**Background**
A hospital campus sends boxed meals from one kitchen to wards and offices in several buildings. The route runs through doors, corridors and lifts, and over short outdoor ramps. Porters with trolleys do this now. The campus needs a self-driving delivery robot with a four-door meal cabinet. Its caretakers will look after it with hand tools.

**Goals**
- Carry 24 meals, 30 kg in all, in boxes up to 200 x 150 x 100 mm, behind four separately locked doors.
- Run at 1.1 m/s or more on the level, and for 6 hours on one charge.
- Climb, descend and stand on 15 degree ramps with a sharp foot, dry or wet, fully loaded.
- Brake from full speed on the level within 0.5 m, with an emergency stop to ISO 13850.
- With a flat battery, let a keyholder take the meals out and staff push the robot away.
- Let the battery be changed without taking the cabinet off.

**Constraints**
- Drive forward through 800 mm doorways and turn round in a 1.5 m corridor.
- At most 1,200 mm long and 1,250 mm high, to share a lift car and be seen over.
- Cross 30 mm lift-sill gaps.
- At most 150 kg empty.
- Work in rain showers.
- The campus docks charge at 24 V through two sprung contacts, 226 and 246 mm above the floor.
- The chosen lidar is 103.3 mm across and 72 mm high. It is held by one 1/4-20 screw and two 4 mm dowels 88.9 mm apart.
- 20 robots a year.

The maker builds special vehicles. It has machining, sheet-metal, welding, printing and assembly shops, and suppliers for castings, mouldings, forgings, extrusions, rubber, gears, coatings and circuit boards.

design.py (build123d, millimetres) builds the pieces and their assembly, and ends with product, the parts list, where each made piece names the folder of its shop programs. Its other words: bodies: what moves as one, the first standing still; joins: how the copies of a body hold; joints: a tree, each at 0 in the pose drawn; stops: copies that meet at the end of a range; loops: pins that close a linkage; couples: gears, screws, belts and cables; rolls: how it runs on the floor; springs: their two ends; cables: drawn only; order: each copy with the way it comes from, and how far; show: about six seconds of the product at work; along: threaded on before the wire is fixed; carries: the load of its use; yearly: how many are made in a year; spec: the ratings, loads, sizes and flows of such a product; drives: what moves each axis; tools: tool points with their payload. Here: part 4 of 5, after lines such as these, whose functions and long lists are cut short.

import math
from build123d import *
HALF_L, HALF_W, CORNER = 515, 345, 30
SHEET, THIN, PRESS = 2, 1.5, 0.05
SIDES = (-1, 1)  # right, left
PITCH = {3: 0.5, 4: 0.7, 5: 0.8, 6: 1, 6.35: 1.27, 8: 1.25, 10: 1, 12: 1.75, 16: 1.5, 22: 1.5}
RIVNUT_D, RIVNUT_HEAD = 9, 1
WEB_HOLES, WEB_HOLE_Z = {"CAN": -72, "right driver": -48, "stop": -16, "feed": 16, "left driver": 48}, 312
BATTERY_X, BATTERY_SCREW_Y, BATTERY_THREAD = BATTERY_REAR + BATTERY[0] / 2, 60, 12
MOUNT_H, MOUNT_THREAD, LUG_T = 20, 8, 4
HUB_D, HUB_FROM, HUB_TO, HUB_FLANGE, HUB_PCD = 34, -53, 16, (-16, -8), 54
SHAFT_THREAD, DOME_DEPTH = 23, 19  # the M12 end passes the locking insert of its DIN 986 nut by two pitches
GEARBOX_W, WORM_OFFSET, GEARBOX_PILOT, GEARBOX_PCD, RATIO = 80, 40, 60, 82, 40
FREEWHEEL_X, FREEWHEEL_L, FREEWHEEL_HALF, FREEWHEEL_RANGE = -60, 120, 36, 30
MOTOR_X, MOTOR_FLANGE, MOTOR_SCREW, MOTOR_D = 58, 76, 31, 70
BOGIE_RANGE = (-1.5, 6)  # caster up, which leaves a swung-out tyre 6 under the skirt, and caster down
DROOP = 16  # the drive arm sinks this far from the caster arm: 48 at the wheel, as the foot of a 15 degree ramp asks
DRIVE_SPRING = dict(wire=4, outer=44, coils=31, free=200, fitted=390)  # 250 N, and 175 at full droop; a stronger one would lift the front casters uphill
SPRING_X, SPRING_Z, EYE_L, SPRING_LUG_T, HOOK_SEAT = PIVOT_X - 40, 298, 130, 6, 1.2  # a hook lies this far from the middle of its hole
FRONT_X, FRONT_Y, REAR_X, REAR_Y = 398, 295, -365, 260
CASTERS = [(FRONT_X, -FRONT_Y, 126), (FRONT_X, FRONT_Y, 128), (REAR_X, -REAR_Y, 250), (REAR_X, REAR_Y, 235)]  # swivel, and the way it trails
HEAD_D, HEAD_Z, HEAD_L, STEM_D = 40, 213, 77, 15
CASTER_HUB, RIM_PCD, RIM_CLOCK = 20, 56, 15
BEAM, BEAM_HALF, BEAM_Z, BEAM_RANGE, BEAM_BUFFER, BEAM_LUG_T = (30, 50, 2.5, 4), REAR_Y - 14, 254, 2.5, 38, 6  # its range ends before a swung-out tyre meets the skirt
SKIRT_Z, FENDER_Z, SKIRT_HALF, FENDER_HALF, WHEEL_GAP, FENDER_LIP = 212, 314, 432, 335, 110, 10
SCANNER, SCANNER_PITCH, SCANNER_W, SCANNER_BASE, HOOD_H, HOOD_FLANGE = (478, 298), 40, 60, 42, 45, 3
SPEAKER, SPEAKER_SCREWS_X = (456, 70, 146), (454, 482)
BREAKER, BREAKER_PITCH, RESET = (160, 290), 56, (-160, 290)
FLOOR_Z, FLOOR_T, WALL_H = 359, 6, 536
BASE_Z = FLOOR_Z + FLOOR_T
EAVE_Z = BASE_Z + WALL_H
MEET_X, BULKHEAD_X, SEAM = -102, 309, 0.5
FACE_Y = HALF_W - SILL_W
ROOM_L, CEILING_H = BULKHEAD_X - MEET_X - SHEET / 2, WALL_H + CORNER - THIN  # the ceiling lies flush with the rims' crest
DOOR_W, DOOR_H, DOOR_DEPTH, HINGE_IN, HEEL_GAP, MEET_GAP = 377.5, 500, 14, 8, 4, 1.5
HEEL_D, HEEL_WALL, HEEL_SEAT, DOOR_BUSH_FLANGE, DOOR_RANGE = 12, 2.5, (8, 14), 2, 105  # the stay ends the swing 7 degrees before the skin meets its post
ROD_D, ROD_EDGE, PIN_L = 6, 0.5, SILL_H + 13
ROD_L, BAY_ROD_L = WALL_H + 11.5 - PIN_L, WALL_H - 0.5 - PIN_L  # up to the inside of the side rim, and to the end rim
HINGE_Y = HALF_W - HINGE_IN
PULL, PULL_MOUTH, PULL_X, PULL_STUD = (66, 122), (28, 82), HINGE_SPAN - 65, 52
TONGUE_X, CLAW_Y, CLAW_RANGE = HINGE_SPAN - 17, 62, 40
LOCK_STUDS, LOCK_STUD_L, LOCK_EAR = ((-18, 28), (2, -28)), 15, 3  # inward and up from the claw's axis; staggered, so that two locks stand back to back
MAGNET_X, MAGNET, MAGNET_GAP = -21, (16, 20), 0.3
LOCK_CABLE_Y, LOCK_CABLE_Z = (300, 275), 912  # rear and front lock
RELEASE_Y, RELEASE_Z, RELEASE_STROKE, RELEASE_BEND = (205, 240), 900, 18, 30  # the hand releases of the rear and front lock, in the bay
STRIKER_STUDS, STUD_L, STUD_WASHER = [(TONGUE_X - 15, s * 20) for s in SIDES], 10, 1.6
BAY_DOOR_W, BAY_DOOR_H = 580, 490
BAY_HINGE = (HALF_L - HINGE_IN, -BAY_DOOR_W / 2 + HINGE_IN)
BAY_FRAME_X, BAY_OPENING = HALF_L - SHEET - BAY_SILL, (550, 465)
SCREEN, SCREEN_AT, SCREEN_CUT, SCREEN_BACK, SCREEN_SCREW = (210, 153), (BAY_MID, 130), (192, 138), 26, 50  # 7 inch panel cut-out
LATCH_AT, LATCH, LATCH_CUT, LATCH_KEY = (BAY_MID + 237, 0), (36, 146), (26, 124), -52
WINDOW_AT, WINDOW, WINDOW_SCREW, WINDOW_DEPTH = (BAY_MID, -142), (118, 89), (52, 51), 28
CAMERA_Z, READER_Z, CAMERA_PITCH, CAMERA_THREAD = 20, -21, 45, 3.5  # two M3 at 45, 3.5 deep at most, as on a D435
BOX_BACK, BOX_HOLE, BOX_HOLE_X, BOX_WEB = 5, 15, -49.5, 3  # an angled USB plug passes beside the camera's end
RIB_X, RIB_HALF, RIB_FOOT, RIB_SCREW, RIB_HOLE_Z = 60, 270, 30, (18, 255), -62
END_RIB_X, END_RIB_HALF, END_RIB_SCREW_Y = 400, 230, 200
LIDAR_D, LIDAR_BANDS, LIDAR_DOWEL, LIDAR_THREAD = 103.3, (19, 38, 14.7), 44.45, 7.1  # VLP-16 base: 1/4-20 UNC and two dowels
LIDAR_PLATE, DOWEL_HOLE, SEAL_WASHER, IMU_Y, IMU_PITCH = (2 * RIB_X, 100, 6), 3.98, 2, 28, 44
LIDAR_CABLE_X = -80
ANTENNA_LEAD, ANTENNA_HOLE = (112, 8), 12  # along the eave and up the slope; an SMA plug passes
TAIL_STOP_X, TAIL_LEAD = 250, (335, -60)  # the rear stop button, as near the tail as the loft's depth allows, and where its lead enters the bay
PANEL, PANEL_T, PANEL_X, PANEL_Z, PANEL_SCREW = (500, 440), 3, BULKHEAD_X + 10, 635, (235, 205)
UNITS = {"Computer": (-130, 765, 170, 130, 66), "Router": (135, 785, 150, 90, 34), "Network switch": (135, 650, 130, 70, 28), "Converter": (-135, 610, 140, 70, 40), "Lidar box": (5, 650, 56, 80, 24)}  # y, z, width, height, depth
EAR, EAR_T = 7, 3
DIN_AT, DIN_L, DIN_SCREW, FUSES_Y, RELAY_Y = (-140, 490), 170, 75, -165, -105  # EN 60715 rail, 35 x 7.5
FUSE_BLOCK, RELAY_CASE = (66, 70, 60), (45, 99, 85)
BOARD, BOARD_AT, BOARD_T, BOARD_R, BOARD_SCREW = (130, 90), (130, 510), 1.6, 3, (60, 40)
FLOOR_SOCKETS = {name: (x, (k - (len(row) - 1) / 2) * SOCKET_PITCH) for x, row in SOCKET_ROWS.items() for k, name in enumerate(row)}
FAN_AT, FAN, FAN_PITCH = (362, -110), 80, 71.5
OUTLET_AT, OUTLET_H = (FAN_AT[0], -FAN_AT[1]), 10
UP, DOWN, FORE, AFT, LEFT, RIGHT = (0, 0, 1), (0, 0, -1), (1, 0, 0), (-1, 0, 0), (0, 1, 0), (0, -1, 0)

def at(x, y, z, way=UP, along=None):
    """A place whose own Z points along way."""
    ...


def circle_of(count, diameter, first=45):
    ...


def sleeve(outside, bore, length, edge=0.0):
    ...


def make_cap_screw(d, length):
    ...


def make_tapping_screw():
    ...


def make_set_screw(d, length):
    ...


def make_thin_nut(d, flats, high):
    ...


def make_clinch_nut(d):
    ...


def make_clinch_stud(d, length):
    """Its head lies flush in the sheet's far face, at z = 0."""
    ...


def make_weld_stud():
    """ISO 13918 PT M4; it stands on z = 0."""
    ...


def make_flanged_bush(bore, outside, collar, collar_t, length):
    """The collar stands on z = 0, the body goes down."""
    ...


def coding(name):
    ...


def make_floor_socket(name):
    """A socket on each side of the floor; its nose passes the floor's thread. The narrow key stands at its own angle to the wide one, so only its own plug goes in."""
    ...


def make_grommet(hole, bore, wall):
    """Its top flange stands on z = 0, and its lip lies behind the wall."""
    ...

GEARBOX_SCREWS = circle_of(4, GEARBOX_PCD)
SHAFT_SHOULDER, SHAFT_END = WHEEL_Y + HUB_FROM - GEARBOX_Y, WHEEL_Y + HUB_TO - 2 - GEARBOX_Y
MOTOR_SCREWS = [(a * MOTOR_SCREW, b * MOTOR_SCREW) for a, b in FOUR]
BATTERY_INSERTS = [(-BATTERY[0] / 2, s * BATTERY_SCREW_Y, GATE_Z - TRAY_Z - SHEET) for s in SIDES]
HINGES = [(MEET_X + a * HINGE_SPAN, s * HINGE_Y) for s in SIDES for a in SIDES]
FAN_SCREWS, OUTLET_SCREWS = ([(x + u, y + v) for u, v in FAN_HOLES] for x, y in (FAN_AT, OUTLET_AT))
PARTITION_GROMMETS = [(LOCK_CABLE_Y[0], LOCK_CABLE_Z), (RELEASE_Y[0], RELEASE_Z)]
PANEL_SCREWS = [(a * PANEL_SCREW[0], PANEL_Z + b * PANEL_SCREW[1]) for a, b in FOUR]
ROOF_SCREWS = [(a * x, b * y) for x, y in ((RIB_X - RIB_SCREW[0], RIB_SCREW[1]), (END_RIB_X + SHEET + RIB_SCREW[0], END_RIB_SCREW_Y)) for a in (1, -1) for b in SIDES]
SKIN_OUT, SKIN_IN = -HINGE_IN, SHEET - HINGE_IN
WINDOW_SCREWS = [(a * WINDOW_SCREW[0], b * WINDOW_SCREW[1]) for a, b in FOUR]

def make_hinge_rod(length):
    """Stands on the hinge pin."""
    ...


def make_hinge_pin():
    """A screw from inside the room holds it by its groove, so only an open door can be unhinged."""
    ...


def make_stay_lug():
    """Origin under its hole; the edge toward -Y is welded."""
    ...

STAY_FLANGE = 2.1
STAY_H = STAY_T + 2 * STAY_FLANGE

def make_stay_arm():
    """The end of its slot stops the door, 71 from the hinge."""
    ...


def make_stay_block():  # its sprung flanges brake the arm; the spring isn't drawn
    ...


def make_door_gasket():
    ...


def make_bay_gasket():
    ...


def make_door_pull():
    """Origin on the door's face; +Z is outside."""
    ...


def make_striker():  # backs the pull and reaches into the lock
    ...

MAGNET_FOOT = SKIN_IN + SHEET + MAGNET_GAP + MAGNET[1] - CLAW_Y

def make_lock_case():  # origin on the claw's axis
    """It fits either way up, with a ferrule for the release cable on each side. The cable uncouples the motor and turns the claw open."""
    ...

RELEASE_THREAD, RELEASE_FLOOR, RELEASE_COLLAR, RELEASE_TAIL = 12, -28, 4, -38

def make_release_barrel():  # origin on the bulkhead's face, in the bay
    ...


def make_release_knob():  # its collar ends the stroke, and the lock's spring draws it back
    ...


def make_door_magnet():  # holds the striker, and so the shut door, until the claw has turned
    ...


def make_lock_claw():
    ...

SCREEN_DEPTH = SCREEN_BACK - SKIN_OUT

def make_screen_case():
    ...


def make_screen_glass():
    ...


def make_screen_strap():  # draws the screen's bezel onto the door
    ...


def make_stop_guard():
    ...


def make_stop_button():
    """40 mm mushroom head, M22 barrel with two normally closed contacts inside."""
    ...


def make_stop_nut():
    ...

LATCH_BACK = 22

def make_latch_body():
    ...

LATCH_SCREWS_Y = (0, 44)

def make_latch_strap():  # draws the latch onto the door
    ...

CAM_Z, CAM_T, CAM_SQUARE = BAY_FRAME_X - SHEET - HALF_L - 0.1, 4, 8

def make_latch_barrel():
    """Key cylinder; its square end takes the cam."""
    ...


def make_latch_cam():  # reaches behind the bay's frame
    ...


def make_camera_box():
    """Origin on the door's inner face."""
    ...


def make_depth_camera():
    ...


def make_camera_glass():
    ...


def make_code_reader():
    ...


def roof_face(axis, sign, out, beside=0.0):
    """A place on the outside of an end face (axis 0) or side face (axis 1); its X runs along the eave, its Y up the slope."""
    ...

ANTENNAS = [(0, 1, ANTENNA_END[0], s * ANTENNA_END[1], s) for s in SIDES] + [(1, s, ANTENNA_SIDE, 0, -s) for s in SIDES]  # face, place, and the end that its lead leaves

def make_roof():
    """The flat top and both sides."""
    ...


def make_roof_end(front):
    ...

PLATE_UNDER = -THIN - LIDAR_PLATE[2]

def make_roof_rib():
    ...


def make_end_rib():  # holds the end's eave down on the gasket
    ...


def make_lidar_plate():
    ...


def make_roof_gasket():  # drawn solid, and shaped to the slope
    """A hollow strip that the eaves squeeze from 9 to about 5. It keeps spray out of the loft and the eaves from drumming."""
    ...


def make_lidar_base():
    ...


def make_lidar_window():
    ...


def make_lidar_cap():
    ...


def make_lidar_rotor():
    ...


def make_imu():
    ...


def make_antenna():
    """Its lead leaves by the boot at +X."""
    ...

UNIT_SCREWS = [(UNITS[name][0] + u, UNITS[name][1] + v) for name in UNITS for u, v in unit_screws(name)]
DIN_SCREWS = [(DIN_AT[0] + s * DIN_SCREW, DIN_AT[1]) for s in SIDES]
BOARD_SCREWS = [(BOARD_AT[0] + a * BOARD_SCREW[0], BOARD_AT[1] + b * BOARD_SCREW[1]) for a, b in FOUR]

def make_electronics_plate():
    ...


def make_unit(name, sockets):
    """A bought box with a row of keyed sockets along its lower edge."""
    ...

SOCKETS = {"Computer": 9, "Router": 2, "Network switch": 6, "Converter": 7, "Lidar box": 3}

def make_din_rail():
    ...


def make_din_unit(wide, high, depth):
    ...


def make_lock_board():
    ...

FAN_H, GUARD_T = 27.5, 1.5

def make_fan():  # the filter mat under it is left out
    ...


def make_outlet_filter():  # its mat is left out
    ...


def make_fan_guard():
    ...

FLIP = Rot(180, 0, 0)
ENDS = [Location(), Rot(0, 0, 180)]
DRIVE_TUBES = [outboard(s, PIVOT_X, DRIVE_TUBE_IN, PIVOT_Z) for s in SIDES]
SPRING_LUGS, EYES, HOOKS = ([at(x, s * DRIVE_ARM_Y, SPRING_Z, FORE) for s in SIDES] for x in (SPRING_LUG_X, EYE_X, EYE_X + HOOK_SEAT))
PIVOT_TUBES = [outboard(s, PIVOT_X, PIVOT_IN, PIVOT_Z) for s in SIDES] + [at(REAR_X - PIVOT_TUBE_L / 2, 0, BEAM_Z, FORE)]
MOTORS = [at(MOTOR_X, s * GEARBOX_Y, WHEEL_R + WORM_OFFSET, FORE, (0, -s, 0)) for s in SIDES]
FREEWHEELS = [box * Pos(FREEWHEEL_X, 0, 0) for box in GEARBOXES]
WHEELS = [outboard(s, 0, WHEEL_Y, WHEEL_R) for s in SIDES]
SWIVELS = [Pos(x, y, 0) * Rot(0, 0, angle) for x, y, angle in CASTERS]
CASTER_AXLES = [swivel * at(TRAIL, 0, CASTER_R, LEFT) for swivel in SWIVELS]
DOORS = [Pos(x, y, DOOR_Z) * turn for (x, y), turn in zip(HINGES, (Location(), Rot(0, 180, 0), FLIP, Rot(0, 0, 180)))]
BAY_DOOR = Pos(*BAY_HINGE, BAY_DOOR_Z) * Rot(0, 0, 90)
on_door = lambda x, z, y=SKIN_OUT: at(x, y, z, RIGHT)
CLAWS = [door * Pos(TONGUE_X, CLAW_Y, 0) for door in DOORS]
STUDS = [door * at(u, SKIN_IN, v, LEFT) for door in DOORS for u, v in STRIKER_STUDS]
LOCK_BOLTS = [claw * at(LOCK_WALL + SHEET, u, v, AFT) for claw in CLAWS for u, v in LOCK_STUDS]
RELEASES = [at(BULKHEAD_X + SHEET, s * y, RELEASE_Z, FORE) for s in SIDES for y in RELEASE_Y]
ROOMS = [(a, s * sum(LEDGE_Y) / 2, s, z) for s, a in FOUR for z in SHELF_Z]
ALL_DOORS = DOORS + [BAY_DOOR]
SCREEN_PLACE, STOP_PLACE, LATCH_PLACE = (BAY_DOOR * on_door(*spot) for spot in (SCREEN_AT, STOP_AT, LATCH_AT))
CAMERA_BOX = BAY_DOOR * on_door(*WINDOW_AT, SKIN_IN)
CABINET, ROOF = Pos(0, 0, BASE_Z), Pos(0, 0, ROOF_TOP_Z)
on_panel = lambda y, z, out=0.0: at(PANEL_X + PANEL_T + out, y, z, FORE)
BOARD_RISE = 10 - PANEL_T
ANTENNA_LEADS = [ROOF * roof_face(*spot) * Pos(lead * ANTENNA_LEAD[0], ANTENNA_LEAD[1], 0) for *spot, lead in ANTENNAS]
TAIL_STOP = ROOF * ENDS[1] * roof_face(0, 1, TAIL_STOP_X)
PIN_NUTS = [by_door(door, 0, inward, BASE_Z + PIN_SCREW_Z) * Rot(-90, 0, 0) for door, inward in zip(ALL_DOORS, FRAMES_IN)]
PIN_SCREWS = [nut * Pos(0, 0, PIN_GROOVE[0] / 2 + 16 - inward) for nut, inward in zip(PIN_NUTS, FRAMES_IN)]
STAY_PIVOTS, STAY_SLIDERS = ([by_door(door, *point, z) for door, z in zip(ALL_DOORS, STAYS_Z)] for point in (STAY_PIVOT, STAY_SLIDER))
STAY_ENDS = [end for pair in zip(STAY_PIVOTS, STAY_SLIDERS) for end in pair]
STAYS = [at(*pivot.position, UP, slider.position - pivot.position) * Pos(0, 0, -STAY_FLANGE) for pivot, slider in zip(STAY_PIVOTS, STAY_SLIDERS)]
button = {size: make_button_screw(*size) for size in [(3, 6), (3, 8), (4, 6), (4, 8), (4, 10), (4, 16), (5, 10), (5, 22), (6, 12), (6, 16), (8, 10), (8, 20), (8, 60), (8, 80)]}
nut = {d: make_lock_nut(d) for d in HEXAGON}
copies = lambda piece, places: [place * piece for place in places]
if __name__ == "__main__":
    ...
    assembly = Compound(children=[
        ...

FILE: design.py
        *copies(make_flanged_bush(ROD_D + 0.08, HEEL_SEAT[0] + PRESS, HEEL_D, DOOR_BUSH_FLANGE, 10), [door * turn * Pos(0, 0, h / 2) for door, h in zip(ALL_DOORS, [DOOR_H] * 4 + [BAY_DOOR_H]) for turn in (Location(), FLIP)]),  # Door bush
        *copies(make_hinge_rod(ROD_L), [Pos(x, y, BASE_Z + PIN_L) for x, y in HINGES]),  # Hinge rod
        Pos(*BAY_HINGE, BASE_Z + PIN_L) * make_hinge_rod(BAY_ROD_L),  # Service hinge rod-1
        *copies(make_hinge_pin(), [Pos(x, y, FLOOR_Z) for x, y in HINGES + [BAY_HINGE]]),  # Hinge pin
        *copies(make_clinch_nut(4), PIN_NUTS),  # Hinge nut
        *copies(make_set_screw(4, 16), PIN_SCREWS),  # Hinge screw
        *copies(make_stay_lug(), STAY_SLIDERS + STAY_PIVOTS[4:]),  # Stay lug
        *copies(make_stay_lug(), STAY_PIVOTS[:4]),  # Black stay lug
        *copies(make_stay_arm(), STAYS),  # Stay arm
        *copies(make_stay_block(), STAY_ENDS),  # Stay block
        *copies(button[5, 10], [end * Pos(0, 0, -STAY_H) * FLIP for end in STAY_ENDS]),  # Stay screw
        *copies(make_door_gasket(), [door * on_door(0, 0, HINGE_Y - FACE_Y) for door in DOORS]),  # Door gasket
        BAY_DOOR * on_door(0, 0, BAY_HINGE[0] - BAY_FRAME_X) * make_bay_gasket(),  # Bay gasket-1
        *copies(make_door_pull(), [door * on_door(PULL_X, 0) for door in DOORS]),  # Door pull
        *copies(make_striker(), DOORS),  # Striker
        *copies(nut[4], [door * at(PULL_X, SKIN_IN + SHEET, s * PULL_STUD, LEFT) for door in DOORS for s in SIDES]),  # Pull nut
        *copies(make_weld_stud(), STUDS),  # Striker stud
        *copies(sleeve(12, 4.3, STUD_WASHER), [stud * Pos(0, 0, SHEET) for stud in STUDS]),  # Striker washer
        *copies(nut[4], [stud * Pos(0, 0, SHEET + STUD_WASHER) for stud in STUDS]),  # Striker nut
        *copies(make_lock_case(), CLAWS),  # Lock case
        *copies(make_lock_claw(), CLAWS),  # Lock claw
        *copies(make_clinch_stud(5, LOCK_STUD_L), LOCK_BOLTS),  # Lock stud
        *copies(nut[5], [stud * Pos(0, 0, SHEET + LOCK_EAR) for stud in LOCK_BOLTS]),  # Lock nut
        *copies(make_release_barrel(), RELEASES),  # Release barrel
        *copies(make_release_knob(), RELEASES),  # Release knob
        *copies(make_thin_nut(10, 16, 5), [place * Pos(0, 0, -SHEET) * FLIP for place in RELEASES]),  # Release nut
        *copies(make_door_magnet(), [claw * at(MAGNET_X, MAGNET_FOOT, 0, RIGHT) for claw in CLAWS]),  # Door magnet
        *copies(make_grommet(16, 4.5, SHEET), [at(MEET_X + SHEET / 2, s * y, z, FORE) for s in SIDES for y, z in PARTITION_GROMMETS] + [at(BULKHEAD_X + SHEET, s * y, LOCK_CABLE_Z, FORE) for s in SIDES for y in LOCK_CABLE_Y]),  # Wall grommet

        SCREEN_PLACE * make_screen_case(),  # Touchscreen-1
        SCREEN_PLACE * Pos(0, 0, 3) * make_screen_glass(),  # Touchscreen glass-1
        SCREEN_PLACE * Pos(0, 0, -SCREEN_DEPTH) * make_screen_strap(),  # Screen strap-1
        *copies(button[4, 8], [SCREEN_PLACE * at(s * SCREEN_SCREW, 0, -SCREEN_DEPTH - SHEET, DOWN) for s in SIDES]),  # Screen screw
        *copies(make_stop_guard(), [STOP_PLACE, TAIL_STOP]),  # Stop guard
        *copies(make_stop_button(), [STOP_PLACE, TAIL_STOP]),  # Stop button
        *copies(make_stop_nut(), [place * Pos(0, 0, -wall) * FLIP for place, wall in ((STOP_PLACE, SHEET), (TAIL_STOP, THIN))]),  # Stop nut
        LATCH_PLACE * make_latch_body(),  # Latch body-1
        LATCH_PLACE * Pos(0, LATCH_KEY, 0) * make_latch_barrel(),  # Latch barrel-1
        LATCH_PLACE * Pos(0, LATCH_KEY, CAM_Z) * make_latch_cam(),  # Latch cam-1
        LATCH_PLACE * at(0, LATCH_KEY, CAM_Z - CAM_T, DOWN) * sleeve(15, 5.3, 1.2),  # Cam washer-1
        LATCH_PLACE * at(0, LATCH_KEY, CAM_Z - CAM_T - 1.2, DOWN) * button[5, 10],  # Cam screw-1
        LATCH_PLACE * Pos(0, 0, -LATCH_BACK) * make_latch_strap(),  # Latch strap-1
        *copies(button[4, 8], [LATCH_PLACE * at(0, y, -LATCH_BACK - SHEET, DOWN) for y in LATCH_SCREWS_Y]),  # Latch screw
        CAMERA_BOX * make_camera_box(),  # Camera box-1
        *copies(make_tapping_screw(), [CAMERA_BOX * Pos(u, v, SHEET) for u, v in WINDOW_SCREWS]),  # Window screw
        CAMERA_BOX * Pos(0, CAMERA_Z, -WINDOW_DEPTH) * make_depth_camera(),  # Depth camera-1
        CAMERA_BOX * Pos(0, CAMERA_Z, 24 - WINDOW_DEPTH) * make_camera_glass(),  # Camera glass-1
        CAMERA_BOX * Pos(0, READER_Z, -WINDOW_DEPTH) * make_code_reader(),  # Code reader-1
        *copies(button[3, 8], [CAMERA_BOX * at(s * CAMERA_PITCH / 2, z, -WINDOW_DEPTH - BOX_BACK, DOWN) for z in (CAMERA_Z, READER_Z) for s in SIDES]),  # Camera screw
        *copies(make_grommet(BOX_HOLE, 4, BOX_WEB), [CAMERA_BOX * at(BOX_HOLE_X, z, -WINDOW_DEPTH - BOX_BACK, DOWN) for z in (CAMERA_Z, READER_Z)]),  # Camera grommet

        ROOF * make_roof(),  # Roof-1
        ROOF * make_roof_end(True),  # Front roof end-1
        ROOF * ENDS[1] * make_roof_end(False),  # Rear roof end-1
        *copies(make_roof_rib(), [ROOF * end * Pos(RIB_X, 0, 0) for end in ENDS]),  # Roof rib
        *copies(make_end_rib(), [ROOF * end * Pos(END_RIB_X, 0, 0) for end in ENDS]),  # End rib
        *copies(make_clinch_nut(6), [Pos(x, y, EAVE_Z + CORNER + SHEET) for x, y in ROOF_SCREWS]),  # Roof nut
        *copies(sleeve(16, 6.5, SEAL_WASHER), [at(x, y, BASE_Z + CEILING_H, DOWN) for x, y in ROOF_SCREWS]),  # Roof washer
        *copies(button[6, 12], [at(x, y, BASE_Z + CEILING_H - SEAL_WASHER, DOWN) for x, y in ROOF_SCREWS]),  # Roof screw
        Pos(0, 0, EAVE_Z + CORNER) * make_roof_gasket(),  # Roof gasket-1
        ROOF * Pos(0, 0, PLATE_UNDER) * make_lidar_plate(),  # Lidar plate-1
        *copies(sleeve(4, 0, 12, 0.4), [ROOF * Pos(s * LIDAR_DOWEL, 0, PLATE_UNDER) for s in SIDES]),  # Lidar dowel
        ROOF * at(0, 0, PLATE_UNDER, DOWN) * sleeve(13, 6.5, SEAL_WASHER),  # Lidar washer-1
        ROOF * at(0, 0, PLATE_UNDER - SEAL_WASHER, DOWN) * make_cap_screw(6.35, 15.9),  # Lidar screw-1
        ROOF * make_lidar_base(),  # Lidar base-1
        ROOF * Pos(0, 0, LIDAR_BANDS[0]) * make_lidar_window(),  # Lidar window-1
        ROOF * Pos(0, 0, sum(LIDAR_BANDS[:2])) * make_lidar_cap(),  # Lidar cap-1
        ROOF * Pos(0, 0, LIDAR_BANDS[0] + 0.1) * make_lidar_rotor(),  # Lidar rotor-1
        *copies(make_grommet(16, 5, THIN), [ROOF * Pos(LIDAR_CABLE_X, 0, 0), Pos(*TAIL_LEAD, EAVE_Z + CORNER)]),  # Lidar grommet
        ROOF * at(0, IMU_Y, PLATE_UNDER, DOWN) * make_imu(),  # Inertial unit-1
        *copies(button[4, 8], [ROOF * at(s * IMU_PITCH / 2, IMU_Y, PLATE_UNDER - EAR_T, DOWN) for s in SIDES]),  # Inertial unit screw
        *copies(make_antenna(), [ROOF * roof_face(*spot) * ENDS[lead < 0] for *spot, lead in ANTENNAS]),  # Antenna
        *copies(make_grommet(ANTENNA_HOLE, 2.5, THIN), ANTENNA_LEADS),  # Antenna grommet

        *copies(sleeve(7.1, 4, 10), [at(BULKHEAD_X, y, z, FORE) for y, z in PANEL_SCREWS]),  # Plate standoff
        at(PANEL_X, 0, PANEL_Z, FORE) * make_electronics_plate(),  # Electronics plate-1
        *copies(button[4, 10], [on_panel(y, z) for y, z in PANEL_SCREWS]),  # Plate screw
        on_panel(*UNITS["Computer"][:2]) * make_unit("Computer", SOCKETS["Computer"]),  # Computer-1
        on_panel(*UNITS["Router"][:2]) * make_unit("Router", SOCKETS["Router"]),  # Router-1
        on_panel(*UNITS["Network switch"][:2]) * make_unit("Network switch", SOCKETS["Network switch"]),  # Network switch-1
        on_panel(*UNITS["Converter"][:2]) * make_unit("Converter", SOCKETS["Converter"]),  # Converter-1
        on_panel(*UNITS["Lidar box"][:2]) * make_unit("Lidar box", SOCKETS["Lidar box"]),  # Lidar box-1
        *copies(make_clinch_nut(4), [at(PANEL_X, y, z, AFT) for y, z in UNIT_SCREWS + DIN_SCREWS]),  # Plate nut
        *copies(button[4, 8], [on_panel(y, z, EAR_T) for y, z in UNIT_SCREWS]),  # Unit screw
        on_panel(*DIN_AT) * make_din_rail(),  # DIN rail-1
        *copies(button[4, 6], [on_panel(y, z, 1) for y, z in DIN_SCREWS]),  # Rail screw
        on_panel(FUSES_Y, DIN_AT[1]) * make_din_unit(*FUSE_BLOCK),  # Fuse terminals-1
        on_panel(RELAY_Y, DIN_AT[1]) * make_din_unit(*RELAY_CASE),  # Safety relay-1
        *copies(sleeve(4.2, 3, 10), [on_panel(y, z, -PANEL_T) for y, z in BOARD_SCREWS]),  # Board standoff
        on_panel(*BOARD_AT, BOARD_RISE) * make_lock_board(),  # Lock board-1
        *copies(button[3, 6], [on_panel(y, z, BOARD_RISE + BOARD_T) for y, z in BOARD_SCREWS]),  # Board screw
        Pos(*FAN_AT, BASE_Z) * make_fan(),  # Fan-1
        Pos(*FAN_AT, BASE_Z + FAN_H) * make_fan_guard(),  # Fan guard-1
        *copies(make_cap_screw(4, 35), [Pos(x, y, BASE_Z + FAN_H + GUARD_T) for x, y in FAN_SCREWS]),  # Fan screw
        Pos(*OUTLET_AT, BASE_Z) * make_outlet_filter(),  # Outlet filter-1
        *copies(button[4, 16], [Pos(x, y, BASE_Z + OUTLET_H) for x, y in OUTLET_SCREWS]),  # Outlet screw
        Pos(*FLOOR_SOCKETS["Rear scanner"], BASE_Z) * make_floor_socket("Rear scanner"),  # Rear scanner floor socket-1
        Pos(*FLOOR_SOCKETS["Stop"], BASE_Z) * make_floor_socket("Stop"),  # Stop floor socket-1
        Pos(*FLOOR_SOCKETS["Feed"], BASE_Z) * make_floor_socket("Feed"),  # Feed floor socket-1
        Pos(*FLOOR_SOCKETS["Front scanner"], BASE_Z) * make_floor_socket("Front scanner"),  # Front scanner floor socket-1
        Pos(*FLOOR_SOCKETS["Lamp"], BASE_Z) * make_floor_socket("Lamp"),  # Lamp floor socket-1
        Pos(*FLOOR_SOCKETS["CAN"], BASE_Z) * make_floor_socket("CAN"),  # CAN floor socket-1
        Pos(*FLOOR_SOCKETS["Driver"], BASE_Z) * make_floor_socket("Driver"),  # Driver floor socket-1
    ])

# ---------------------------------------------------------------- What it is made of
STEEL, ALU, PROFILE, STAINLESS = "mild steel S235", "aluminium 5052-H32", "aluminium 6063-T6", "stainless steel 304"
WHITE, BLACK, GREY, ZINC = "#e9eeee paint", "#19191b paint", "#8d9296 paint", "zinc steel"
MADE = [
    (STEEL, BLACK, ["Rail", "Cross tube", "Keel plate", "Cross web", "Battery tray", "Power deck", "Pivot boss", "Buffer seat", "Spring lug", "Gate lug", "Mount lug", "Junction lug", "Rear beam lug", "Front beam lug",
                    "Battery gate", "Drive arm tube"]),
    ("steel C45", "chrome", ["Pivot shaft"]),
    ("structural steel S355", BLACK, ["Drive arm"]),
    ("structural steel S355", GREY, ["Right bogie arm", "Left bogie arm", "Stop pin"]),
    (STEEL, GREY, ["Buffer post", "Arm cheek", "Pivot tube", "Head tube", "Rear beam"]),
    (STEEL, WHITE, ["Front plate", "Rear plate", "Bumper fascia", "Bumper top", "Scanner top", "Skirt lug", "Right skirt", "Left skirt"]),
    ("structural steel S355", ZINC, ["Fork crown", "Fork leg"]),
    ("free-cutting steel 11SMnPb30", ZINC, ["Pivot washer", "Tie spacer", "Stem foot", "Stem spacer", "Stem washer", "Axle spacer", "Axle collar"]),
    ("steel C45", ZINC, ["Beam pin", "Wheel hub"]),
    ("alloy steel 42CrMo4", ZINC, ["Caster stem"]),
    ("spring steel", ZINC, ["Drive spring"]),
    (ALU, WHITE, ["Floor", "Rear wall", "Front cowl", "Long partition", "Cross partition", "Bulkhead", "Face frame", "Bay frame", "Shelf", "Ceiling", "Service door", "Stay lug"]),
    (PROFILE, WHITE, ["Side sill", "Door post", "Bay sill", "Side rim", "End rim", "Service heel tube", "Inner ledge", "Outer ledge"]),
    (ALU, BLACK, ["Cargo door", "Black stay lug", "Roof", "Front roof end", "Rear roof end", "Roof rib", "End rib"]),
    (PROFILE, BLACK, ["Heel tube"]),
    (ALU, "aluminium", ["Electronics plate", "Screen strap", "Latch strap"]),
    ("aluminium 6061-T6", BLACK, ["Lidar plate"]),
    (STAINLESS, "stainless steel", ["Hinge rod", "Service hinge rod", "Hinge pin"]),
    ("stainless steel 430", "stainless steel", ["Striker"]),  # magnetic
    ("PA12", WHITE, ["Corner cap", "Camera box"]),
    ("foam", "black rubber", ["Door gasket", "Bay gasket", "Battery pad"]),
    ("acetal (POM)", "black plastic", ["Charging block"]),
    ("brass C360", "brass", ["Charging contact", "Contact sleeve"]),
    ("FR4", "green plastic", ["Lock board"]),
]
# Screws and nuts are plated or stainless, and each screw in a tapped hole has a locking patch; the standards' names leave that out
STANDARD = {
    "Pivot screw": "ISO7380 M8x20", "Tie screw": "ISO7380 M8x60", "Gearbox screw": "ISO4762 M8x20", "Motor screw": "ISO4762 M5x16", "Wheel screw": "ISO4762 M6x20",
    "Head bearing outer": "BEARING 6202", "Head bearing inner": "BEARING 6202", "Stem screw": "ISO7380 M8x20", "Rim screw": "ISO7380 M5x22",
    "Axle bearing outer": "BEARING 608", "Axle bearing inner": "BEARING 608", "Caster axle": "ISO7380 M8x80", "Axle nut": "ISO7040 M8", "Eye bolt nut": "ISO4032 M8",
    "Gate screw": "ISO7380 M6x12", "Battery screw": "ISO7380 M6x12", "Deck screw": "ISO7380 M4x6", "Bumper screw": "ISO7380 M6x16", "Fender screw": "ISO7380 M6x16", "Skirt screw": "ISO7380 M4x6",
    "Lamp nut": "ISO7040 M8", "Scanner screw": "ISO7380 M3x8", "Speaker screw": "ISO7380 M5x10", "Junction screw": "ISO7380 M4x8", "Breaker screw": "ISO7380 M5x10",
    "Contact screw": "ISO4762 M4x35", "Charging block screw": "ISO7380 M6x16", "Mount screw": "ISO7380 M8x10", "Hinge nut": "CLINCH M4", "Hinge screw": "ISO4026 M4x16",
    "Pull nut": "ISO10511 M4", "Lock stud": "STUD M5x15", "Lock nut": "ISO7040 M5", "Release nut": "ISO4035 M10x1", "Stay screw": "ISO7380 M5x10", "Screen screw": "ISO7380 M4x8", "Latch screw": "ISO7380 M4x8",
    "Window screw": "TAPPING 2.9x9.5", "Camera screw": "ISO7380 M3x8", "Roof nut": "CLINCH M6", "Roof screw": "ISO7380 M6x12", "Cam screw": "ISO7380 M5x10",
    "Lidar dowel": "ISO2338 4x12", "Inertial unit screw": "ISO7380 M4x8", "Plate standoff": "STANDOFF M4x10", "Plate screw": "ISO7380 M4x10", "Unit screw": "ISO7380 M4x8",
    "Rail screw": "ISO7380 M4x6", "Board standoff": "STANDOFF M3x10", "Board screw": "ISO7380 M3x6", "Fan screw": "ISO4762 M4x35", "Boss screw": "ISO4026 M6x6",
    "Striker nut": "ISO10511 M4", "Plate nut": "CLINCH M4", "Outlet screw": "ISO7380 M4x16",
}


def threads(d, starts, way, length, male=False):
    return [{"male": male, "d": d, "pitch": PITCH[d], "from": list(start), "to": list(Vector(start) + Vector(way) * length)} for start in starts]


def bought(name, material, finish, grams, *tapped):
    return {"bought": name, "material": material, "finish": finish, "grams": grams, **({"threads": sum(tapped, [])} if tapped else {})}


GEARBOX = "worm gearbox 40:1, centre distance 40, 60 N m, sealed, with freewheel lever and its switch"
MOTOR = "brushless motor 24 V 450 W 3000 rpm IP65 with 1 N m spring brake, angled hybrid socket and 1024-line encoder"
DRIVE_WHEEL, CASTER_WHEEL = "pneumatic wheel 4.00-5, block tread, dished steel rim", "caster wheel 200 x 50, ribbed grey tyre on a split rim"
LAMP, SCANNER_UNIT, LIDAR = "LED zone lamp 12 V 9 W IP67", "2D safety laser scanner 24 V 8 W IP65 with two zone outputs and field-select inputs", "16-channel lidar VLP-16 with its spin motor, 12 V 8 W IP67"
LOCK, LATCH_UNIT = "motor-driven claw lock 12 V 6 W in a steel case, with control wire, door switch and cable release", "flush panel latch with key cylinder and gasket"
TOUCHSCREEN, CAMERA = "7 inch touch panel 24 V 8 W IP65 with bezel gasket", "USB depth camera 5 V 3 W"
STAY, RELEASE = "sliding friction stay 250 with end stop, 20 N", "Bowden release cable with pull knob, M10 x 1 barrel, stroke 18"
POLES = {"Rear scanner": "17 poles 24 V 1.5 A", "Stop": "12 poles 24 V 1.5 A", "Feed": "2 poles 24 V 16 A", "Front scanner": "17 poles 24 V 1.5 A", "Lamp": "4 poles 12 V 4 A", "CAN": "5 poles 24 V 4 A", "Driver": "17 poles 24 V 1.5 A"}
STUD = threads(8, [(0, 0, 0)], DOWN, 22, True)
BOUGHT = {
    "Rivet nut": bought("rivet nut M6", "steel", ZINC, 4, threads(6, [(0, 0, RIVNUT_HEAD)], DOWN, 14)),
    "Bogie buffer": bought("polyurethane buffer 20 x 10, 90 Shore A, with M6 stud", "TPU", "black rubber", 9, threads(6, [(0, 0, 0)], DOWN, 10, True)),
    "Beam buffer": bought("polyurethane buffer 25 x 38, 90 Shore A, with M6 stud", "TPU", "black rubber", 28, threads(6, [(0, 0, 0)], DOWN, 10, True)),
    "Stop sleeve": bought("polyurethane bush 20 x 28 x 14, 90 Shore A", "TPU", "black rubber", 5),
    "Eye bolt": bought("eye bolt DIN 444 M8 x 130, fully threaded", "steel", ZINC, 52, threads(8, [(0, 0, -12)], DOWN, EYE_L - 12, True)),
    "Pivot bush": bought("self-lubricating flanged plain bearing 25 x 28 x 16.5", "bronze", "bronze", 22),
    "Gearbox case": bought(GEARBOX, "aluminium", "#2a2c2e paint", 1100, *[threads(8, [(u, s * GEARBOX_W / 2, v) for u, v in GEARBOX_SCREWS], (0, -s, 0), 16) for s in SIDES],
                           threads(5, [(MOTOR_X, u, WORM_OFFSET + v) for u, v in MOTOR_SCREWS], AFT, 11)),
    "Gearbox output": bought(GEARBOX, "steel", "steel", 950, threads(12, [(0, 0, SHAFT_END)], UP, SHAFT_THREAD, True)),
    "Gearbox worm": bought(GEARBOX, "steel", "steel", 190),
    "Output bearing": bought(GEARBOX, "steel", "steel", 80),
    "Output seal": bought(GEARBOX, "rubber", "black rubber", 12),
    "Gearbox cap": bought(GEARBOX, "steel", "black rubber", 15),
    "Freewheel lever": bought(GEARBOX, "steel", BLACK, 120),
    "Motor stator": bought(MOTOR, "aluminium", "#1e1f21 paint", 1700),
    "Motor rotor": bought(MOTOR, "steel", "steel", 800),
    "Motor brake": bought(MOTOR, "steel", "#55585c paint", 600),
    "Motor encoder": bought(MOTOR, "aluminium", "black plastic", 100),
    "Wheel key": bought("parallel key DIN 6885 B 6 x 6 x 45", "steel", "steel", 13),
    "Drive rim": bought(DRIVE_WHEEL, "steel", ZINC, 1000, threads(6, [(u, v, HUB_FLANGE[1]) for u, v in circle_of(4, HUB_PCD)], UP, 14)),
    "Drive tyre": bought(DRIVE_WHEEL, "rubber", "black rubber", 1700),
    "Tyre valve": bought(DRIVE_WHEEL, "rubber", "black rubber", 10),
    "Hub washer": bought("wide washer 13 x 32 x 3", "steel", ZINC, 16),
    "Hub nut": bought("self-locking dome nut DIN 986 M12", "steel", ZINC, 26, threads(12, [(0, 0, 0)], UP, DOME_DEPTH)),
    "Head cap": bought("ribbed tube plug 35.5", "HDPE", "black plastic", 3),
    "Post plug": bought("ribbed tube plug 38", "HDPE", "black plastic", 4),
    "Caster tyre": bought(CASTER_WHEEL, "rubber", "#6c716f rubber", 430),
    "Caster rim": bought(CASTER_WHEEL, "PA6-GF30", "black plastic", 90),
    "Tapped caster rim": bought(CASTER_WHEEL, "PA6-GF30", "black plastic", 90, threads(5, [(u, -v, 0) for u, v in circle_of(4, RIM_PCD, RIM_CLOCK)], UP, 12)),
    "Battery": bought("LiFePO4 battery 25.6 V 50 Ah with protection board, thermistor, charge gauge on CAN and 100 A fuse, two M6 inserts, IP65", "ABS", "#23262b plastic", 11500, threads(6, BATTERY_INSERTS, FORE, BATTERY_THREAD)),
    "Motor driver": bought("brushless motor driver 24 V 25 A, 45 A peak, CAN, two stop-request and two torque-off inputs, encoder repeat output, brake output with its own supply, IP65", "aluminium", "#2b2d30 paint", 480),
    "Contactor": bought("sealed contactor 24 V 100 A with mirror contact and precharge resistor", "PBT-GF30", "black plastic", 330),
    "Brake chopper": bought("sealed brake chopper 30 V with 150 W resistor and thermal cut-out", "aluminium", "aluminium", 320),
    "Reset button": bought("push button 22 mm, one make contact 24 V 3 A, IP65", "PA6", "#27509b plastic", 25, threads(22, [(0, 0, 0)], DOWN, 12, True)),
    "Reset nut": bought("ring nut M22 x 1.5", "PA6", "black plastic", 3, threads(22, [(0, 0, 0)], UP, 6)),
    "Fused bus bar": bought("sealed two-pole bus bar block 100 A with self-resetting 15 A and 25 A breakers and a charging diode", "PBT-GF30", "#a8241c plastic", 200),
    "Breaker": bought("circuit breaker and main switch 48 V 60 A IP67", "PBT-GF30", "black plastic", 130, threads(5, [(s * BREAKER_PITCH / 2, 0, 0) for s in SIDES], DOWN, 10)),
    "Front lamp": bought(LAMP, "aluminium", BLACK, 380, STUD),
    "Front lamp lens": bought(LAMP, "PC", "clear", 50),
    "Side lamp": bought(LAMP + ", short foot", "aluminium", BLACK, 380, STUD),
    "Side lamp lens": bought(LAMP + ", short foot", "PC", "clear", 50),
    "Scanner base": bought(SCANNER_UNIT, "aluminium", "#b4b8ae paint", 160, threads(3, [(0, s * SCANNER_PITCH / 2, 0) for s in SIDES], UP, 7)),
    "Scanner hood": bought(SCANNER_UNIT, "PC", "black plastic", 50),
    "Speaker": bought("horn loudspeaker with voice module 12 V 10 W IP66", "ABS", "#26221f plastic", 380, threads(5, [(0, SKIRT_Z - SPEAKER[2], x - SPEAKER[0]) for x in SPEAKER_SCREWS_X], RIGHT, 10)),
    "Junction box": bought("moulded M12 junction box 12 V 4 A IP67", "PBT-GF30", "#55575a plastic", 70),
    "Cabinet mount": bought("rubber mount 40 x 20, M8 x 6 stud and M8 socket 8 deep", "rubber", "black rubber", 60, threads(8, [(0, 0, MOUNT_H)], UP, FLOOR_T, True), threads(8, [(0, 0, 0)], UP, MOUNT_THREAD)),
    **{f"{name} floor socket": bought(f"through-wall M12 socket in an M16 x 1.5 body, {poles}, coded at {coding(name)} degrees, IP67", "PA6-GF30", "black plastic", 12, threads(16, [(0, 0, 0)], DOWN, FLOOR_T + 2, True))
       for name, poles in POLES.items()},
    "Drain plug": bought("blind grommet 20 for a 6 mm wall", "silicone", "white plastic", 4),
    "Stay arm": bought(STAY, STAINLESS, "stainless steel", 38),
    "Stay block": bought(STAY, "acetal (POM)", "black plastic", 1),
    "Door bush": bought("flanged plain bearing 6 x 8 x 12", "acetal (POM)", "#55575a plastic", 0.5),
    "Door pull": bought("recessed door pull 66 x 122 with finger undercut, M4 studs and gasket", STAINLESS, "stainless steel", 140, threads(4, [(0, s * PULL_STUD, 0) for s in SIDES], DOWN, 11, True)),
    "Striker stud": bought("weld stud ISO 13918 PT M4 x 10", "aluminium", "aluminium", 0.4, threads(4, [(0, 0, STUD_L)], DOWN, STUD_L - 1.5, True)),
    "Striker washer": bought("heavy washer DIN 7349 4.3 x 12 x 1.6", STAINLESS, "stainless steel", 1.2),
    "Lock case": bought(LOCK, "steel", ZINC, 180, threads(4, [(MAGNET_X, MAGNET_FOOT, 0)], LEFT, 8)),
    "Door magnet": bought("pot magnet 16 x 20 with M4 stud, 20 N over its gap", "steel", ZINC, 28, threads(4, [(0, 0, 0)], DOWN, 6, True)),
    "Lock claw": bought(LOCK, "steel", ZINC, 25),
    "Release barrel": bought(RELEASE, "steel", ZINC, 14, threads(10, [(0, 0, 0)], DOWN, RELEASE_THREAD, True)),
    "Release knob": bought(RELEASE, "steel", "#b3202f plastic", 8),
    "Wall grommet": bought("split sealing grommet 16 x 4.5", "rubber", "black rubber", 1),
    "Web grommet": bought("grommet 16 x 11 for a 3 mm wall", "rubber", "black rubber", 1),
    "Lidar grommet": bought("split sealing grommet 16 x 5", "rubber", "black rubber", 2),
    "Camera grommet": bought("split sealing grommet 15 x 4", "rubber", "black rubber", 1),
    "Charging grommet": bought("grommet 10 x 6", "rubber", "black rubber", 0.5),
    "Antenna grommet": bought("split sealing grommet 12 x 2.5", "rubber", "black rubber", 1),
    "Cable entry": bought("split sealing grommet 40 for six leads, IP66", "rubber", "black rubber", 9),
    "Roof gasket": bought("self-adhesive hollow D-profile seal 10 x 9, 3.1 m", "rubber EPDM", "black rubber", 120),
    "Roof washer": bought("bonded sealing washer 6.5 x 16 x 2", STAINLESS, "stainless steel", 2),
    "Touchscreen": bought(TOUCHSCREEN, "PC", "#686d70 plastic", 520, threads(4, [(s * SCREEN_SCREW, 0, -SCREEN_DEPTH) for s in SIDES], UP, 9)),
    "Touchscreen glass": bought(TOUCHSCREEN, "glass", "#a9c4e6 plastic", 60),
    "Stop guard": bought("guard for a 22 mm emergency stop button, with drain", "PA6", "#f5c02a plastic", 25),
    "Stop button": bought("emergency stop button 22 mm, two break contacts 24 V 3 A, IP65", "PA6", "#b3202f plastic", 45, threads(22, [(0, 0, 0)], DOWN, 16, True)),
    "Stop nut": bought("ring nut M22 x 1.5", "PA6", "black plastic", 3, threads(22, [(0, 0, 0)], UP, 6)),
    "Latch body": bought(LATCH_UNIT, "zinc", "chrome", 230, threads(4, [(0, y, -LATCH_BACK) for y in LATCH_SCREWS_Y], UP, 9)),
    "Latch barrel": bought(LATCH_UNIT, "zinc", "chrome", 35, threads(5, [(0, 0, CAM_Z - CAM_T + 0.2)], UP, 10.8)),
    "Latch cam": bought("lipped latch cam 47 with 8 mm square hole", "steel", ZINC, 36),
    "Cam washer": bought("wide washer ISO 7093 5.3 x 15 x 1.2", "steel", ZINC, 1.5),
    "Depth camera": bought(CAMERA, "aluminium", "aluminium", 68, threads(3, [(s * CAMERA_PITCH / 2, 0, 0) for s in SIDES], UP, CAMERA_THREAD)),
    "Camera glass": bought(CAMERA, "glass", "#1c6ca3 plastic", 4),
    "Code reader": bought("USB code reader 5 V 2 W with brass inserts", "ABS", "black plastic", 60, threads(3, [(s * CAMERA_PITCH / 2, 0, 0) for s in SIDES], UP, CAMERA_THREAD)),
    "Lidar screw": bought("socket cap screw 1/4-20 UNC x 5/8", STAINLESS, "stainless steel", 6, threads(6.35, [(0, 0, 0)], DOWN, 15.9, True)),
    "Lidar washer": bought("bonded sealing washer 6.5 x 13 x 2", STAINLESS, "stainless steel", 1),
    "Lidar base": bought(LIDAR, "aluminium", "#9aa3aa paint", 330, threads(6.35, [(0, 0, 0)], UP, LIDAR_THREAD)),
    "Lidar window": bought(LIDAR, "PC", "#0b0f18 plastic", 50),
    "Lidar cap": bought(LIDAR, "aluminium", "#9aa3aa paint", 130),
    "Lidar rotor": bought(LIDAR, "aluminium", "black plastic", 320),
    "Inertial unit": bought("USB inertial unit 5 V 0.5 W", "aluminium", "#d8691c paint", 40),
    "Antenna": bought("flat adhesive on-metal 5G and V2X antenna", "ABS", "white plastic", 25),
    "Computer": bought("passively cooled GPU computer 12 V 40 W with CAN", "aluminium", "#2b2d30 paint", 1500),
    "Router": bought("5G and V2X router 12 V 8 W", "aluminium", "#3d4a5c paint", 450),
    "Network switch": bought("gigabit switch 12 V 3 W", "steel", "#55585c paint", 280),
    "Converter": bought("DC converter 24 V to 12 V 200 W with six fused outputs", "aluminium", "aluminium", 450),
    "Lidar box": bought("interface box of the VLP-16, 12 V 1 W, with RJ45", "ABS", "#55585c plastic", 90),
    "DIN rail": bought("top-hat rail EN 60715 35 x 7.5", "steel", ZINC, 55),
    "Fuse terminals": bought("block of fuse terminals 24 V 15 A", "PA6", "#9a9da0 plastic", 120),
    "Safety relay": bought("configurable two-channel safety relay 24 V 6 W with inputs for two stop buttons and two encoders, instant, timed and field-select outputs, feedback loop and reset input", "PA6", "#f5c02a plastic", 300),
    "Fan": bought("fan 80 x 80 12 V 2 W with filter mat", "PBT-GF30", "black plastic", 90),
    "Outlet filter": bought("outlet filter 80 x 80", "ABS", "black plastic", 25),
    "Fan guard": bought("finger guard 80 x 80", "steel", "chrome", 15),
}
PIECES = {name: {"folder": name.lower().replace(" ", "_"), "material": material, "finish": finish} for material, finish, names in MADE for name in names}
PIECES |= {name: {"bought": size} for name, size in STANDARD.items()} | BOUGHT
PIECES["Black stay lug"]["folder"] = PIECES["Stay lug"]["folder"]
PIECES["Rim screw"]["finish"] = ZINC


def one(name, k=1):
    return f"{name}-{k}"


def some(name, count, first=1):
    return [one(name, k) for k in range(first, first + count)]


def share(k, *names):
    """The copies of the k-th of several like units; a name is "Piece" or ("Piece", copies in each unit)."""
    pairs = [name if isinstance(name, tuple) else (name, 1) for name in names]
    return [copy for name, each in pairs for copy in some(name, each, (k - 1) * each + 1)]


def spot(place, x=0.0, y=0.0, z=0.0):
    return [round(v, 2) for v in (place * Pos(x, y, z)).position]


def way_of(place, x=0.0, y=0.0, z=1.0):
    return [round(v, 4) for v in (place * Pos(x, y, z)).position - place.position]


# ---------------------------------------------------------------- What moves, and what holds
HANDS, ARMS, ROOF_ENDS = ("right", "left"), ("Right bogie arm-1", "Left bogie arm-1"), ("Front roof end-1", "Rear roof end-1")

CASTER_NAMES = [f"{end} {hand}" for end in ("front", "rear") for hand in HANDS]
DOOR_NAMES = [f"{hand} {end}" for hand in HANDS for end in ("rear", "front")]
HEAD = ("Head tube", "Head cap", ("Head bearing outer", 2))
GEARBOX_FIXED = ("Gearbox case", ("Output bearing", 2), "Output seal", "Gearbox cap")
MOTOR_FIXED = ("Motor stator", "Motor brake", "Motor encoder")
STRIKER_FIXINGS = (("Striker stud", 2), ("Striker washer", 2), ("Striker nut", 2))
LIDAR_PARTS = share(1, "Lidar base", "Lidar window", "Lidar cap", "Lidar rotor")
bodies, joints, joins, stops, loops, couples, drives, springs = {"frame": []}, [], [], [], [], [], [], []
TRAILING = {f"{name} swivel": 180 - angle for name, (_, _, angle) in zip(CASTER_NAMES, CASTERS)}


def hinge(name, on, place, copies, axis=None, **more):
    bodies[name] = copies
    joints.append({"name": name, "type": "hinge", "on": on, "moves": name, "at": spot(place), "axis": axis or way_of(place), **more})


def join(kind, first, *others):
    joins.extend([first, other, kind] for other in others)


def stay_brake(k):
    return [one("Stay block", 2 * k), one("Stay arm", k)]


for k, (hand, arm, s) in enumerate(zip(HANDS, ARMS, SIDES), 1):
    bogie, drive_arm, wheel, rotor = (f"{hand} {name}" for name in ("bogie", "drive arm", "wheel", "rotor"))
    hinge(bogie, "frame", PIVOT_TUBES[k - 1], [arm] + share(k, "Pivot tube", ("Pivot bush", 2), "Arm cheek", ("Tie spacer", 2), ("Tie screw", 2), "Stop pin", "Stop sleeve", *HEAD), LEFT, range=list(BOGIE_RANGE), holds_by="load")
    hinge(drive_arm, bogie, DRIVE_TUBES[k - 1], share(k, "Drive arm", "Drive arm tube", *GEARBOX_FIXED, ("Gearbox screw", 4), *MOTOR_FIXED, ("Motor screw", 4)) + share(k + 3, ("Pivot bush", 2)), LEFT, range=[-DROOP, 0], holds_by="load")
    hinge(wheel, drive_arm, WHEELS[k - 1], share(k, "Gearbox output", "Wheel key", "Wheel hub", "Drive rim", "Drive tyre", "Tyre valve", ("Wheel screw", 4), "Hub washer", "Hub nut"), LEFT)
    hinge(rotor, drive_arm, MOTORS[k - 1], share(k, "Motor rotor", "Gearbox worm"))
    hinge(f"{hand} freewheel", drive_arm, FREEWHEELS[k - 1], share(k, "Freewheel lever"), RIGHT, range=[0, FREEWHEEL_RANGE], holds_by=share(k, "Freewheel lever", "Gearbox case"))
    couples.append({"follows": rotor, "drive": wheel, "ratio": RATIO, "between": share(k, "Gearbox worm", "Gearbox output"), "unit": True})
    drives.append({"joint": wheel, "by": share(k, "Motor stator", "Motor rotor"), "rated": 40, "peak": 60, "speed": 450, "brake": True})
    springs.append({"copy": one("Drive spring", k), "from": ["frame", spot(HOOKS[k - 1])], "to": [drive_arm, spot(HOOKS[k - 1], z=DRIVE_SPRING["fitted"])]})
    stops += [{"joint": bogie, "at": end, "between": [one("Stop pin", k), buffer]} for end, buffer in zip(BOGIE_RANGE[::-1], share(k, ("Bogie buffer", 2)))]
    stops += [{"joint": drive_arm, "at": end, "between": share(k, "Drive arm", "Stop sleeve")} for end in (-DROOP, 0)]
    stops.append({"joint": "rear beam", "at": s * BEAM_RANGE, "between": ["Rear beam-1", one("Beam buffer", k)]})
    join("weld", arm, *share(k, "Pivot tube", "Stop pin", "Head tube"))  # MIG
    join("weld", *share(k, "Drive arm", "Drive arm tube"))
    join("glue", *share(k, "Stop pin", "Stop sleeve"))
    join("press", one("Drive arm tube", k), *share(k + 3, ("Pivot bush", 2)))
    join("weld", one("Rail", k), *some("Cross tube", 4), *share(k, ("Buffer post", 2)), one("Mount lug", k), one("Mount lug", k + 2))
    join("weld", one("Keel plate", k), *some("Cross tube", 2, 2), "Cross web-1", "Battery tray-1", "Power deck-1", *share(k, "Pivot boss", "Gate lug"))
    join("weld", "Cross tube-3", one("Spring lug", k))
    join("crimp", one("Rail", k), *share(k, ("Rivet nut", 4)), one("Rivet nut", 12 + k))
    join("crimp", one("Cross tube", 3 * k - 2), *some("Rivet nut", 2, 7 + 2 * k))
    join("weld", one("Face frame", k), "Floor-1", "Rear wall-1", "Bulkhead-1", *share(k, "Cross partition", "Side sill", "Door post", "Side rim", ("Stay lug", 2)))  # TIG
    join("press", one("Face frame", k), *share(k, ("Hinge nut", 2)))
    join("weld", one("Cross partition", k), "Floor-1", "Long partition-1", "Ceiling-1", *share(k, ("Inner ledge", 4)))
    join("weld", "Rear wall-1", *share(2 * k - 1, ("Outer ledge", 2)))
    join("weld", "Bulkhead-1", *share(2 * k, ("Outer ledge", 2)))
    join("weld", "Front cowl-1", *share(k, "Bay sill", "Door post", "Side rim"))
    join("weld", "Bay frame-1", one("Bay sill", k))
    join("weld", one("Roof rib", k), "Roof-1", "Lidar plate-1")
    join("weld", ROOF_ENDS[k - 1], "Roof-1", one("End rib", k))  # the hips are welded tight and dressed
    join("press", one("Roof rib", k), *share(k, ("Roof nut", 2)))
    join("press", one("End rib", k), *share(k + 2, ("Roof nut", 2)))
    join("glue", one("Side lamp", k), one("Side lamp lens", k))
    join("press", one("Drive rim", k), one("Tyre valve", k))  # a snap-in valve, drawn without its bead
    join("press", one("Cross partition", k), *share(k, ("Lock stud", 4)))
    join("snap", one("Cross partition", k), *share(k, ("Wall grommet", 2)))
    join("snap", "Bulkhead-1", *share(k + 2, ("Wall grommet", 2)))

hinge("rear beam", "frame", Pos(REAR_X, 0, BEAM_Z), ["Rear beam-1"] + share(3, "Pivot tube", ("Pivot bush", 2), *HEAD) + share(4, *HEAD),
      FORE, range=[-BEAM_RANGE, BEAM_RANGE], holds_by="load")
for k, (name, carrier, plate) in enumerate(zip(CASTER_NAMES, ("right bogie", "left bogie", "rear beam", "rear beam"), ("Front plate-1", "Front plate-1", "Rear plate-1", "Rear plate-1")), 1):
    hinge(f"{name} swivel", carrier, SWIVELS[k - 1] * Pos(0, 0, HEAD_Z), share(k, ("Head bearing inner", 2), "Fork crown", ("Fork leg", 2), "Caster stem", "Stem foot", "Stem spacer", "Stem washer", "Stem screw", ("Axle bearing inner", 2), "Axle spacer", ("Axle collar", 2), "Caster axle", "Axle nut"))
    hinge(f"{name} caster", f"{name} swivel", CASTER_AXLES[k - 1], share(k, "Caster tyre", "Caster rim", "Tapped caster rim", ("Rim screw", 4), ("Axle bearing outer", 2)))
    join("press", one("Head tube", k), one("Head cap", k), *share(k, ("Head bearing outer", 2)))
    join("press", one("Caster rim", k), one("Axle bearing outer", 2 * k - 1))
    join("press", one("Tapped caster rim", k), one("Axle bearing outer", 2 * k))
    join("weld", one("Fork crown", k), *share(k, ("Fork leg", 2)))
    join("press", one("Buffer post", k), *share(k, ("Post plug", 2)))
    join("weld", *share(k, "Buffer post", "Buffer seat"))
    join("weld", one("Bumper fascia", k), plate, one("Skirt lug", k), one(("Scanner top", "Bumper top")[k % 2], (k + 1) // 2))
for k, name in enumerate(DOOR_NAMES, 1):
    hinge(f"{name} lock", "frame", CLAWS[k - 1], share(k, "Lock claw"), way_of(CLAWS[k - 1], z=-1), range=[0, CLAW_RANGE])
    drives.append({"joint": f"{name} lock", "by": share(k, "Lock case", "Lock claw"), "rated": 0.8, "peak": 1.5, "speed": 200})
    hinge(f"{name} door", "frame", DOORS[k - 1], share(k, "Cargo door", "Heel tube", ("Door bush", 2), "Door pull", "Striker", ("Pull nut", 2), *STRIKER_FIXINGS, "Black stay lug"), way_of(DOORS[k - 1], z=-1),
          range=[0, DOOR_RANGE], after={f"{name} lock": CLAW_RANGE}, holds_by=stay_brake(k))
    release, pull = f"{name} release", share(k, "Release knob", "Release barrel")
    bodies[release] = pull[:1]
    joints.append({"name": release, "type": "slide", "on": "frame", "moves": release, "at": spot(RELEASES[k - 1]), "axis": list(FORE), "range": [0, RELEASE_STROKE], "holds_by": pull})
    stops += [{"joint": release, "at": end, "between": pull} for end in (0, RELEASE_STROKE)]
    join("snap", "Floor-1", one("Drain plug", k))
    join("weld", one("Cargo door", k), *share(k, "Heel tube", ("Striker stud", 2), "Black stay lug"))
    join("press", one("Heel tube", k), *share(k, ("Door bush", 2)))
    join("glue", one("Face frame", (k + 1) // 2), one("Door gasket", k))
    join("glue", one("Corner cap", k), one("End rim", (k + 1) // 2), one("Side rim", (1, 2, 2, 1)[k - 1]))
hinge("service door", "frame", BAY_DOOR, share(1, "Service door", "Service heel tube", "Touchscreen", "Touchscreen glass", "Screen strap", ("Screen screw", 2), "Stop guard", "Stop button", "Stop nut", "Latch body", "Latch strap", ("Latch screw", 2),
                                               "Camera box", ("Window screw", 4), "Depth camera", "Camera glass", "Code reader", ("Camera screw", 4), ("Camera grommet", 2)) + share(5, ("Door bush", 2)) + ["Stay lug-6"],
      DOWN, range=[0, DOOR_RANGE], after={"service latch": 90}, holds_by=stay_brake(5))
DOOR_BODIES = [f"{name} door" for name in DOOR_NAMES + ["service"]]
BARE_DOORS = [list(bodies[door]) for door in DOOR_BODIES]
for k, (door, stay, slider) in enumerate(zip(DOOR_BODIES, STAYS, STAY_SLIDERS), 1):
    bodies[door] += share(2 * k - 1, "Stay block", "Stay screw")
    hinge(f"{door} stay", door, stay, share(k, "Stay arm"))
    loops.append({"between": [f"{door} stay", "frame"], "at": spot(slider, z=-STAY_FLANGE), "axis": list(UP), "type": "slot", "along": way_of(stay, x=1, z=0)})
    stops.append({"joint": door, "at": DOOR_RANGE, "between": stay_brake(k)})
hinge("service latch", "service door", LATCH_PLACE * Pos(0, LATCH_KEY, 0), share(1, "Latch barrel", "Latch cam", "Cam washer", "Cam screw"), AFT, range=[0, 90], holds_by=["Latch barrel-1", "Latch body-1"])
hinge("lidar", "frame", ROOF, ["Lidar rotor-1"])
drives.append({"joint": "lidar", "by": ["Lidar base-1", "Lidar rotor-1"], "rated": 0.02, "peak": 0.05, "speed": 7200})

for k in (1, 2, 3):
    join("press", one("Pivot tube", k), *share(k, ("Pivot bush", 2)))
join("weld", "Rear beam-1", "Pivot tube-3", *some("Head tube", 2, 3))
join("weld", "Rail-1", "Junction lug-1")
join("weld", "Cross web-1", "Power deck-1", "Cross tube-2")
join("snap", "Cross web-1", *some("Web grommet", len(WEB_HOLES)))
join("weld", "Rear beam lug-1", "Cross tube-4")
join("weld", "Front beam lug-1", "Cross tube-3")
join("glue", "Power deck-1", "Battery pad-1")
join("weld", "Floor-1", "Rear wall-1", "Front cowl-1", "Long partition-1", "Bulkhead-1", "Bay frame-1", *some("Side sill", 2))
join("weld", "Long partition-1", "Rear wall-1", "Bulkhead-1")
for k in range(1, len(ROOMS) + 1):
    join("rests", *share(k, "Shelf", "Inner ledge", "Outer ledge"))
join("weld", "End rim-1", "Front cowl-1", "Bay frame-1")
join("weld", "Bay frame-1", "Front cowl-1", "Stay lug-5")
join("press", "Bay frame-1", "Hinge nut-5")
join("weld", "End rim-2", "Rear wall-1")
join("weld", "Ceiling-1", *some("Side rim", 2), *some("End rim", 2), "Long partition-1", "Bulkhead-1")
join("snap", "Ceiling-1", "Cable entry-1", "Lidar grommet-2")  # the second one seals the rear stop button's lead
join("weld", "Service door-1", "Service heel tube-1", "Stay lug-6")
join("press", "Service heel tube-1", *share(5, ("Door bush", 2)))
join("glue", "Bay frame-1", "Bay gasket-1")
join("glue", "Front lamp-1", "Front lamp lens-1")
join("glue", "Touchscreen-1", "Touchscreen glass-1")
join("glue", "Ceiling-1", "Roof gasket-1")
join("glue", ROOF_ENDS[0], *some("Antenna", 2))
join("glue", "Roof-1", *some("Antenna", 2, 3), "Lidar plate-1")  # sealant round the plate shuts the holes under the lidar
join("glue", "Service door-1", "Camera box-1")  # sealant
join("snap", "Camera box-1", *some("Camera grommet", 2))
join("snap", ROOF_ENDS[0], *some("Antenna grommet", 2))
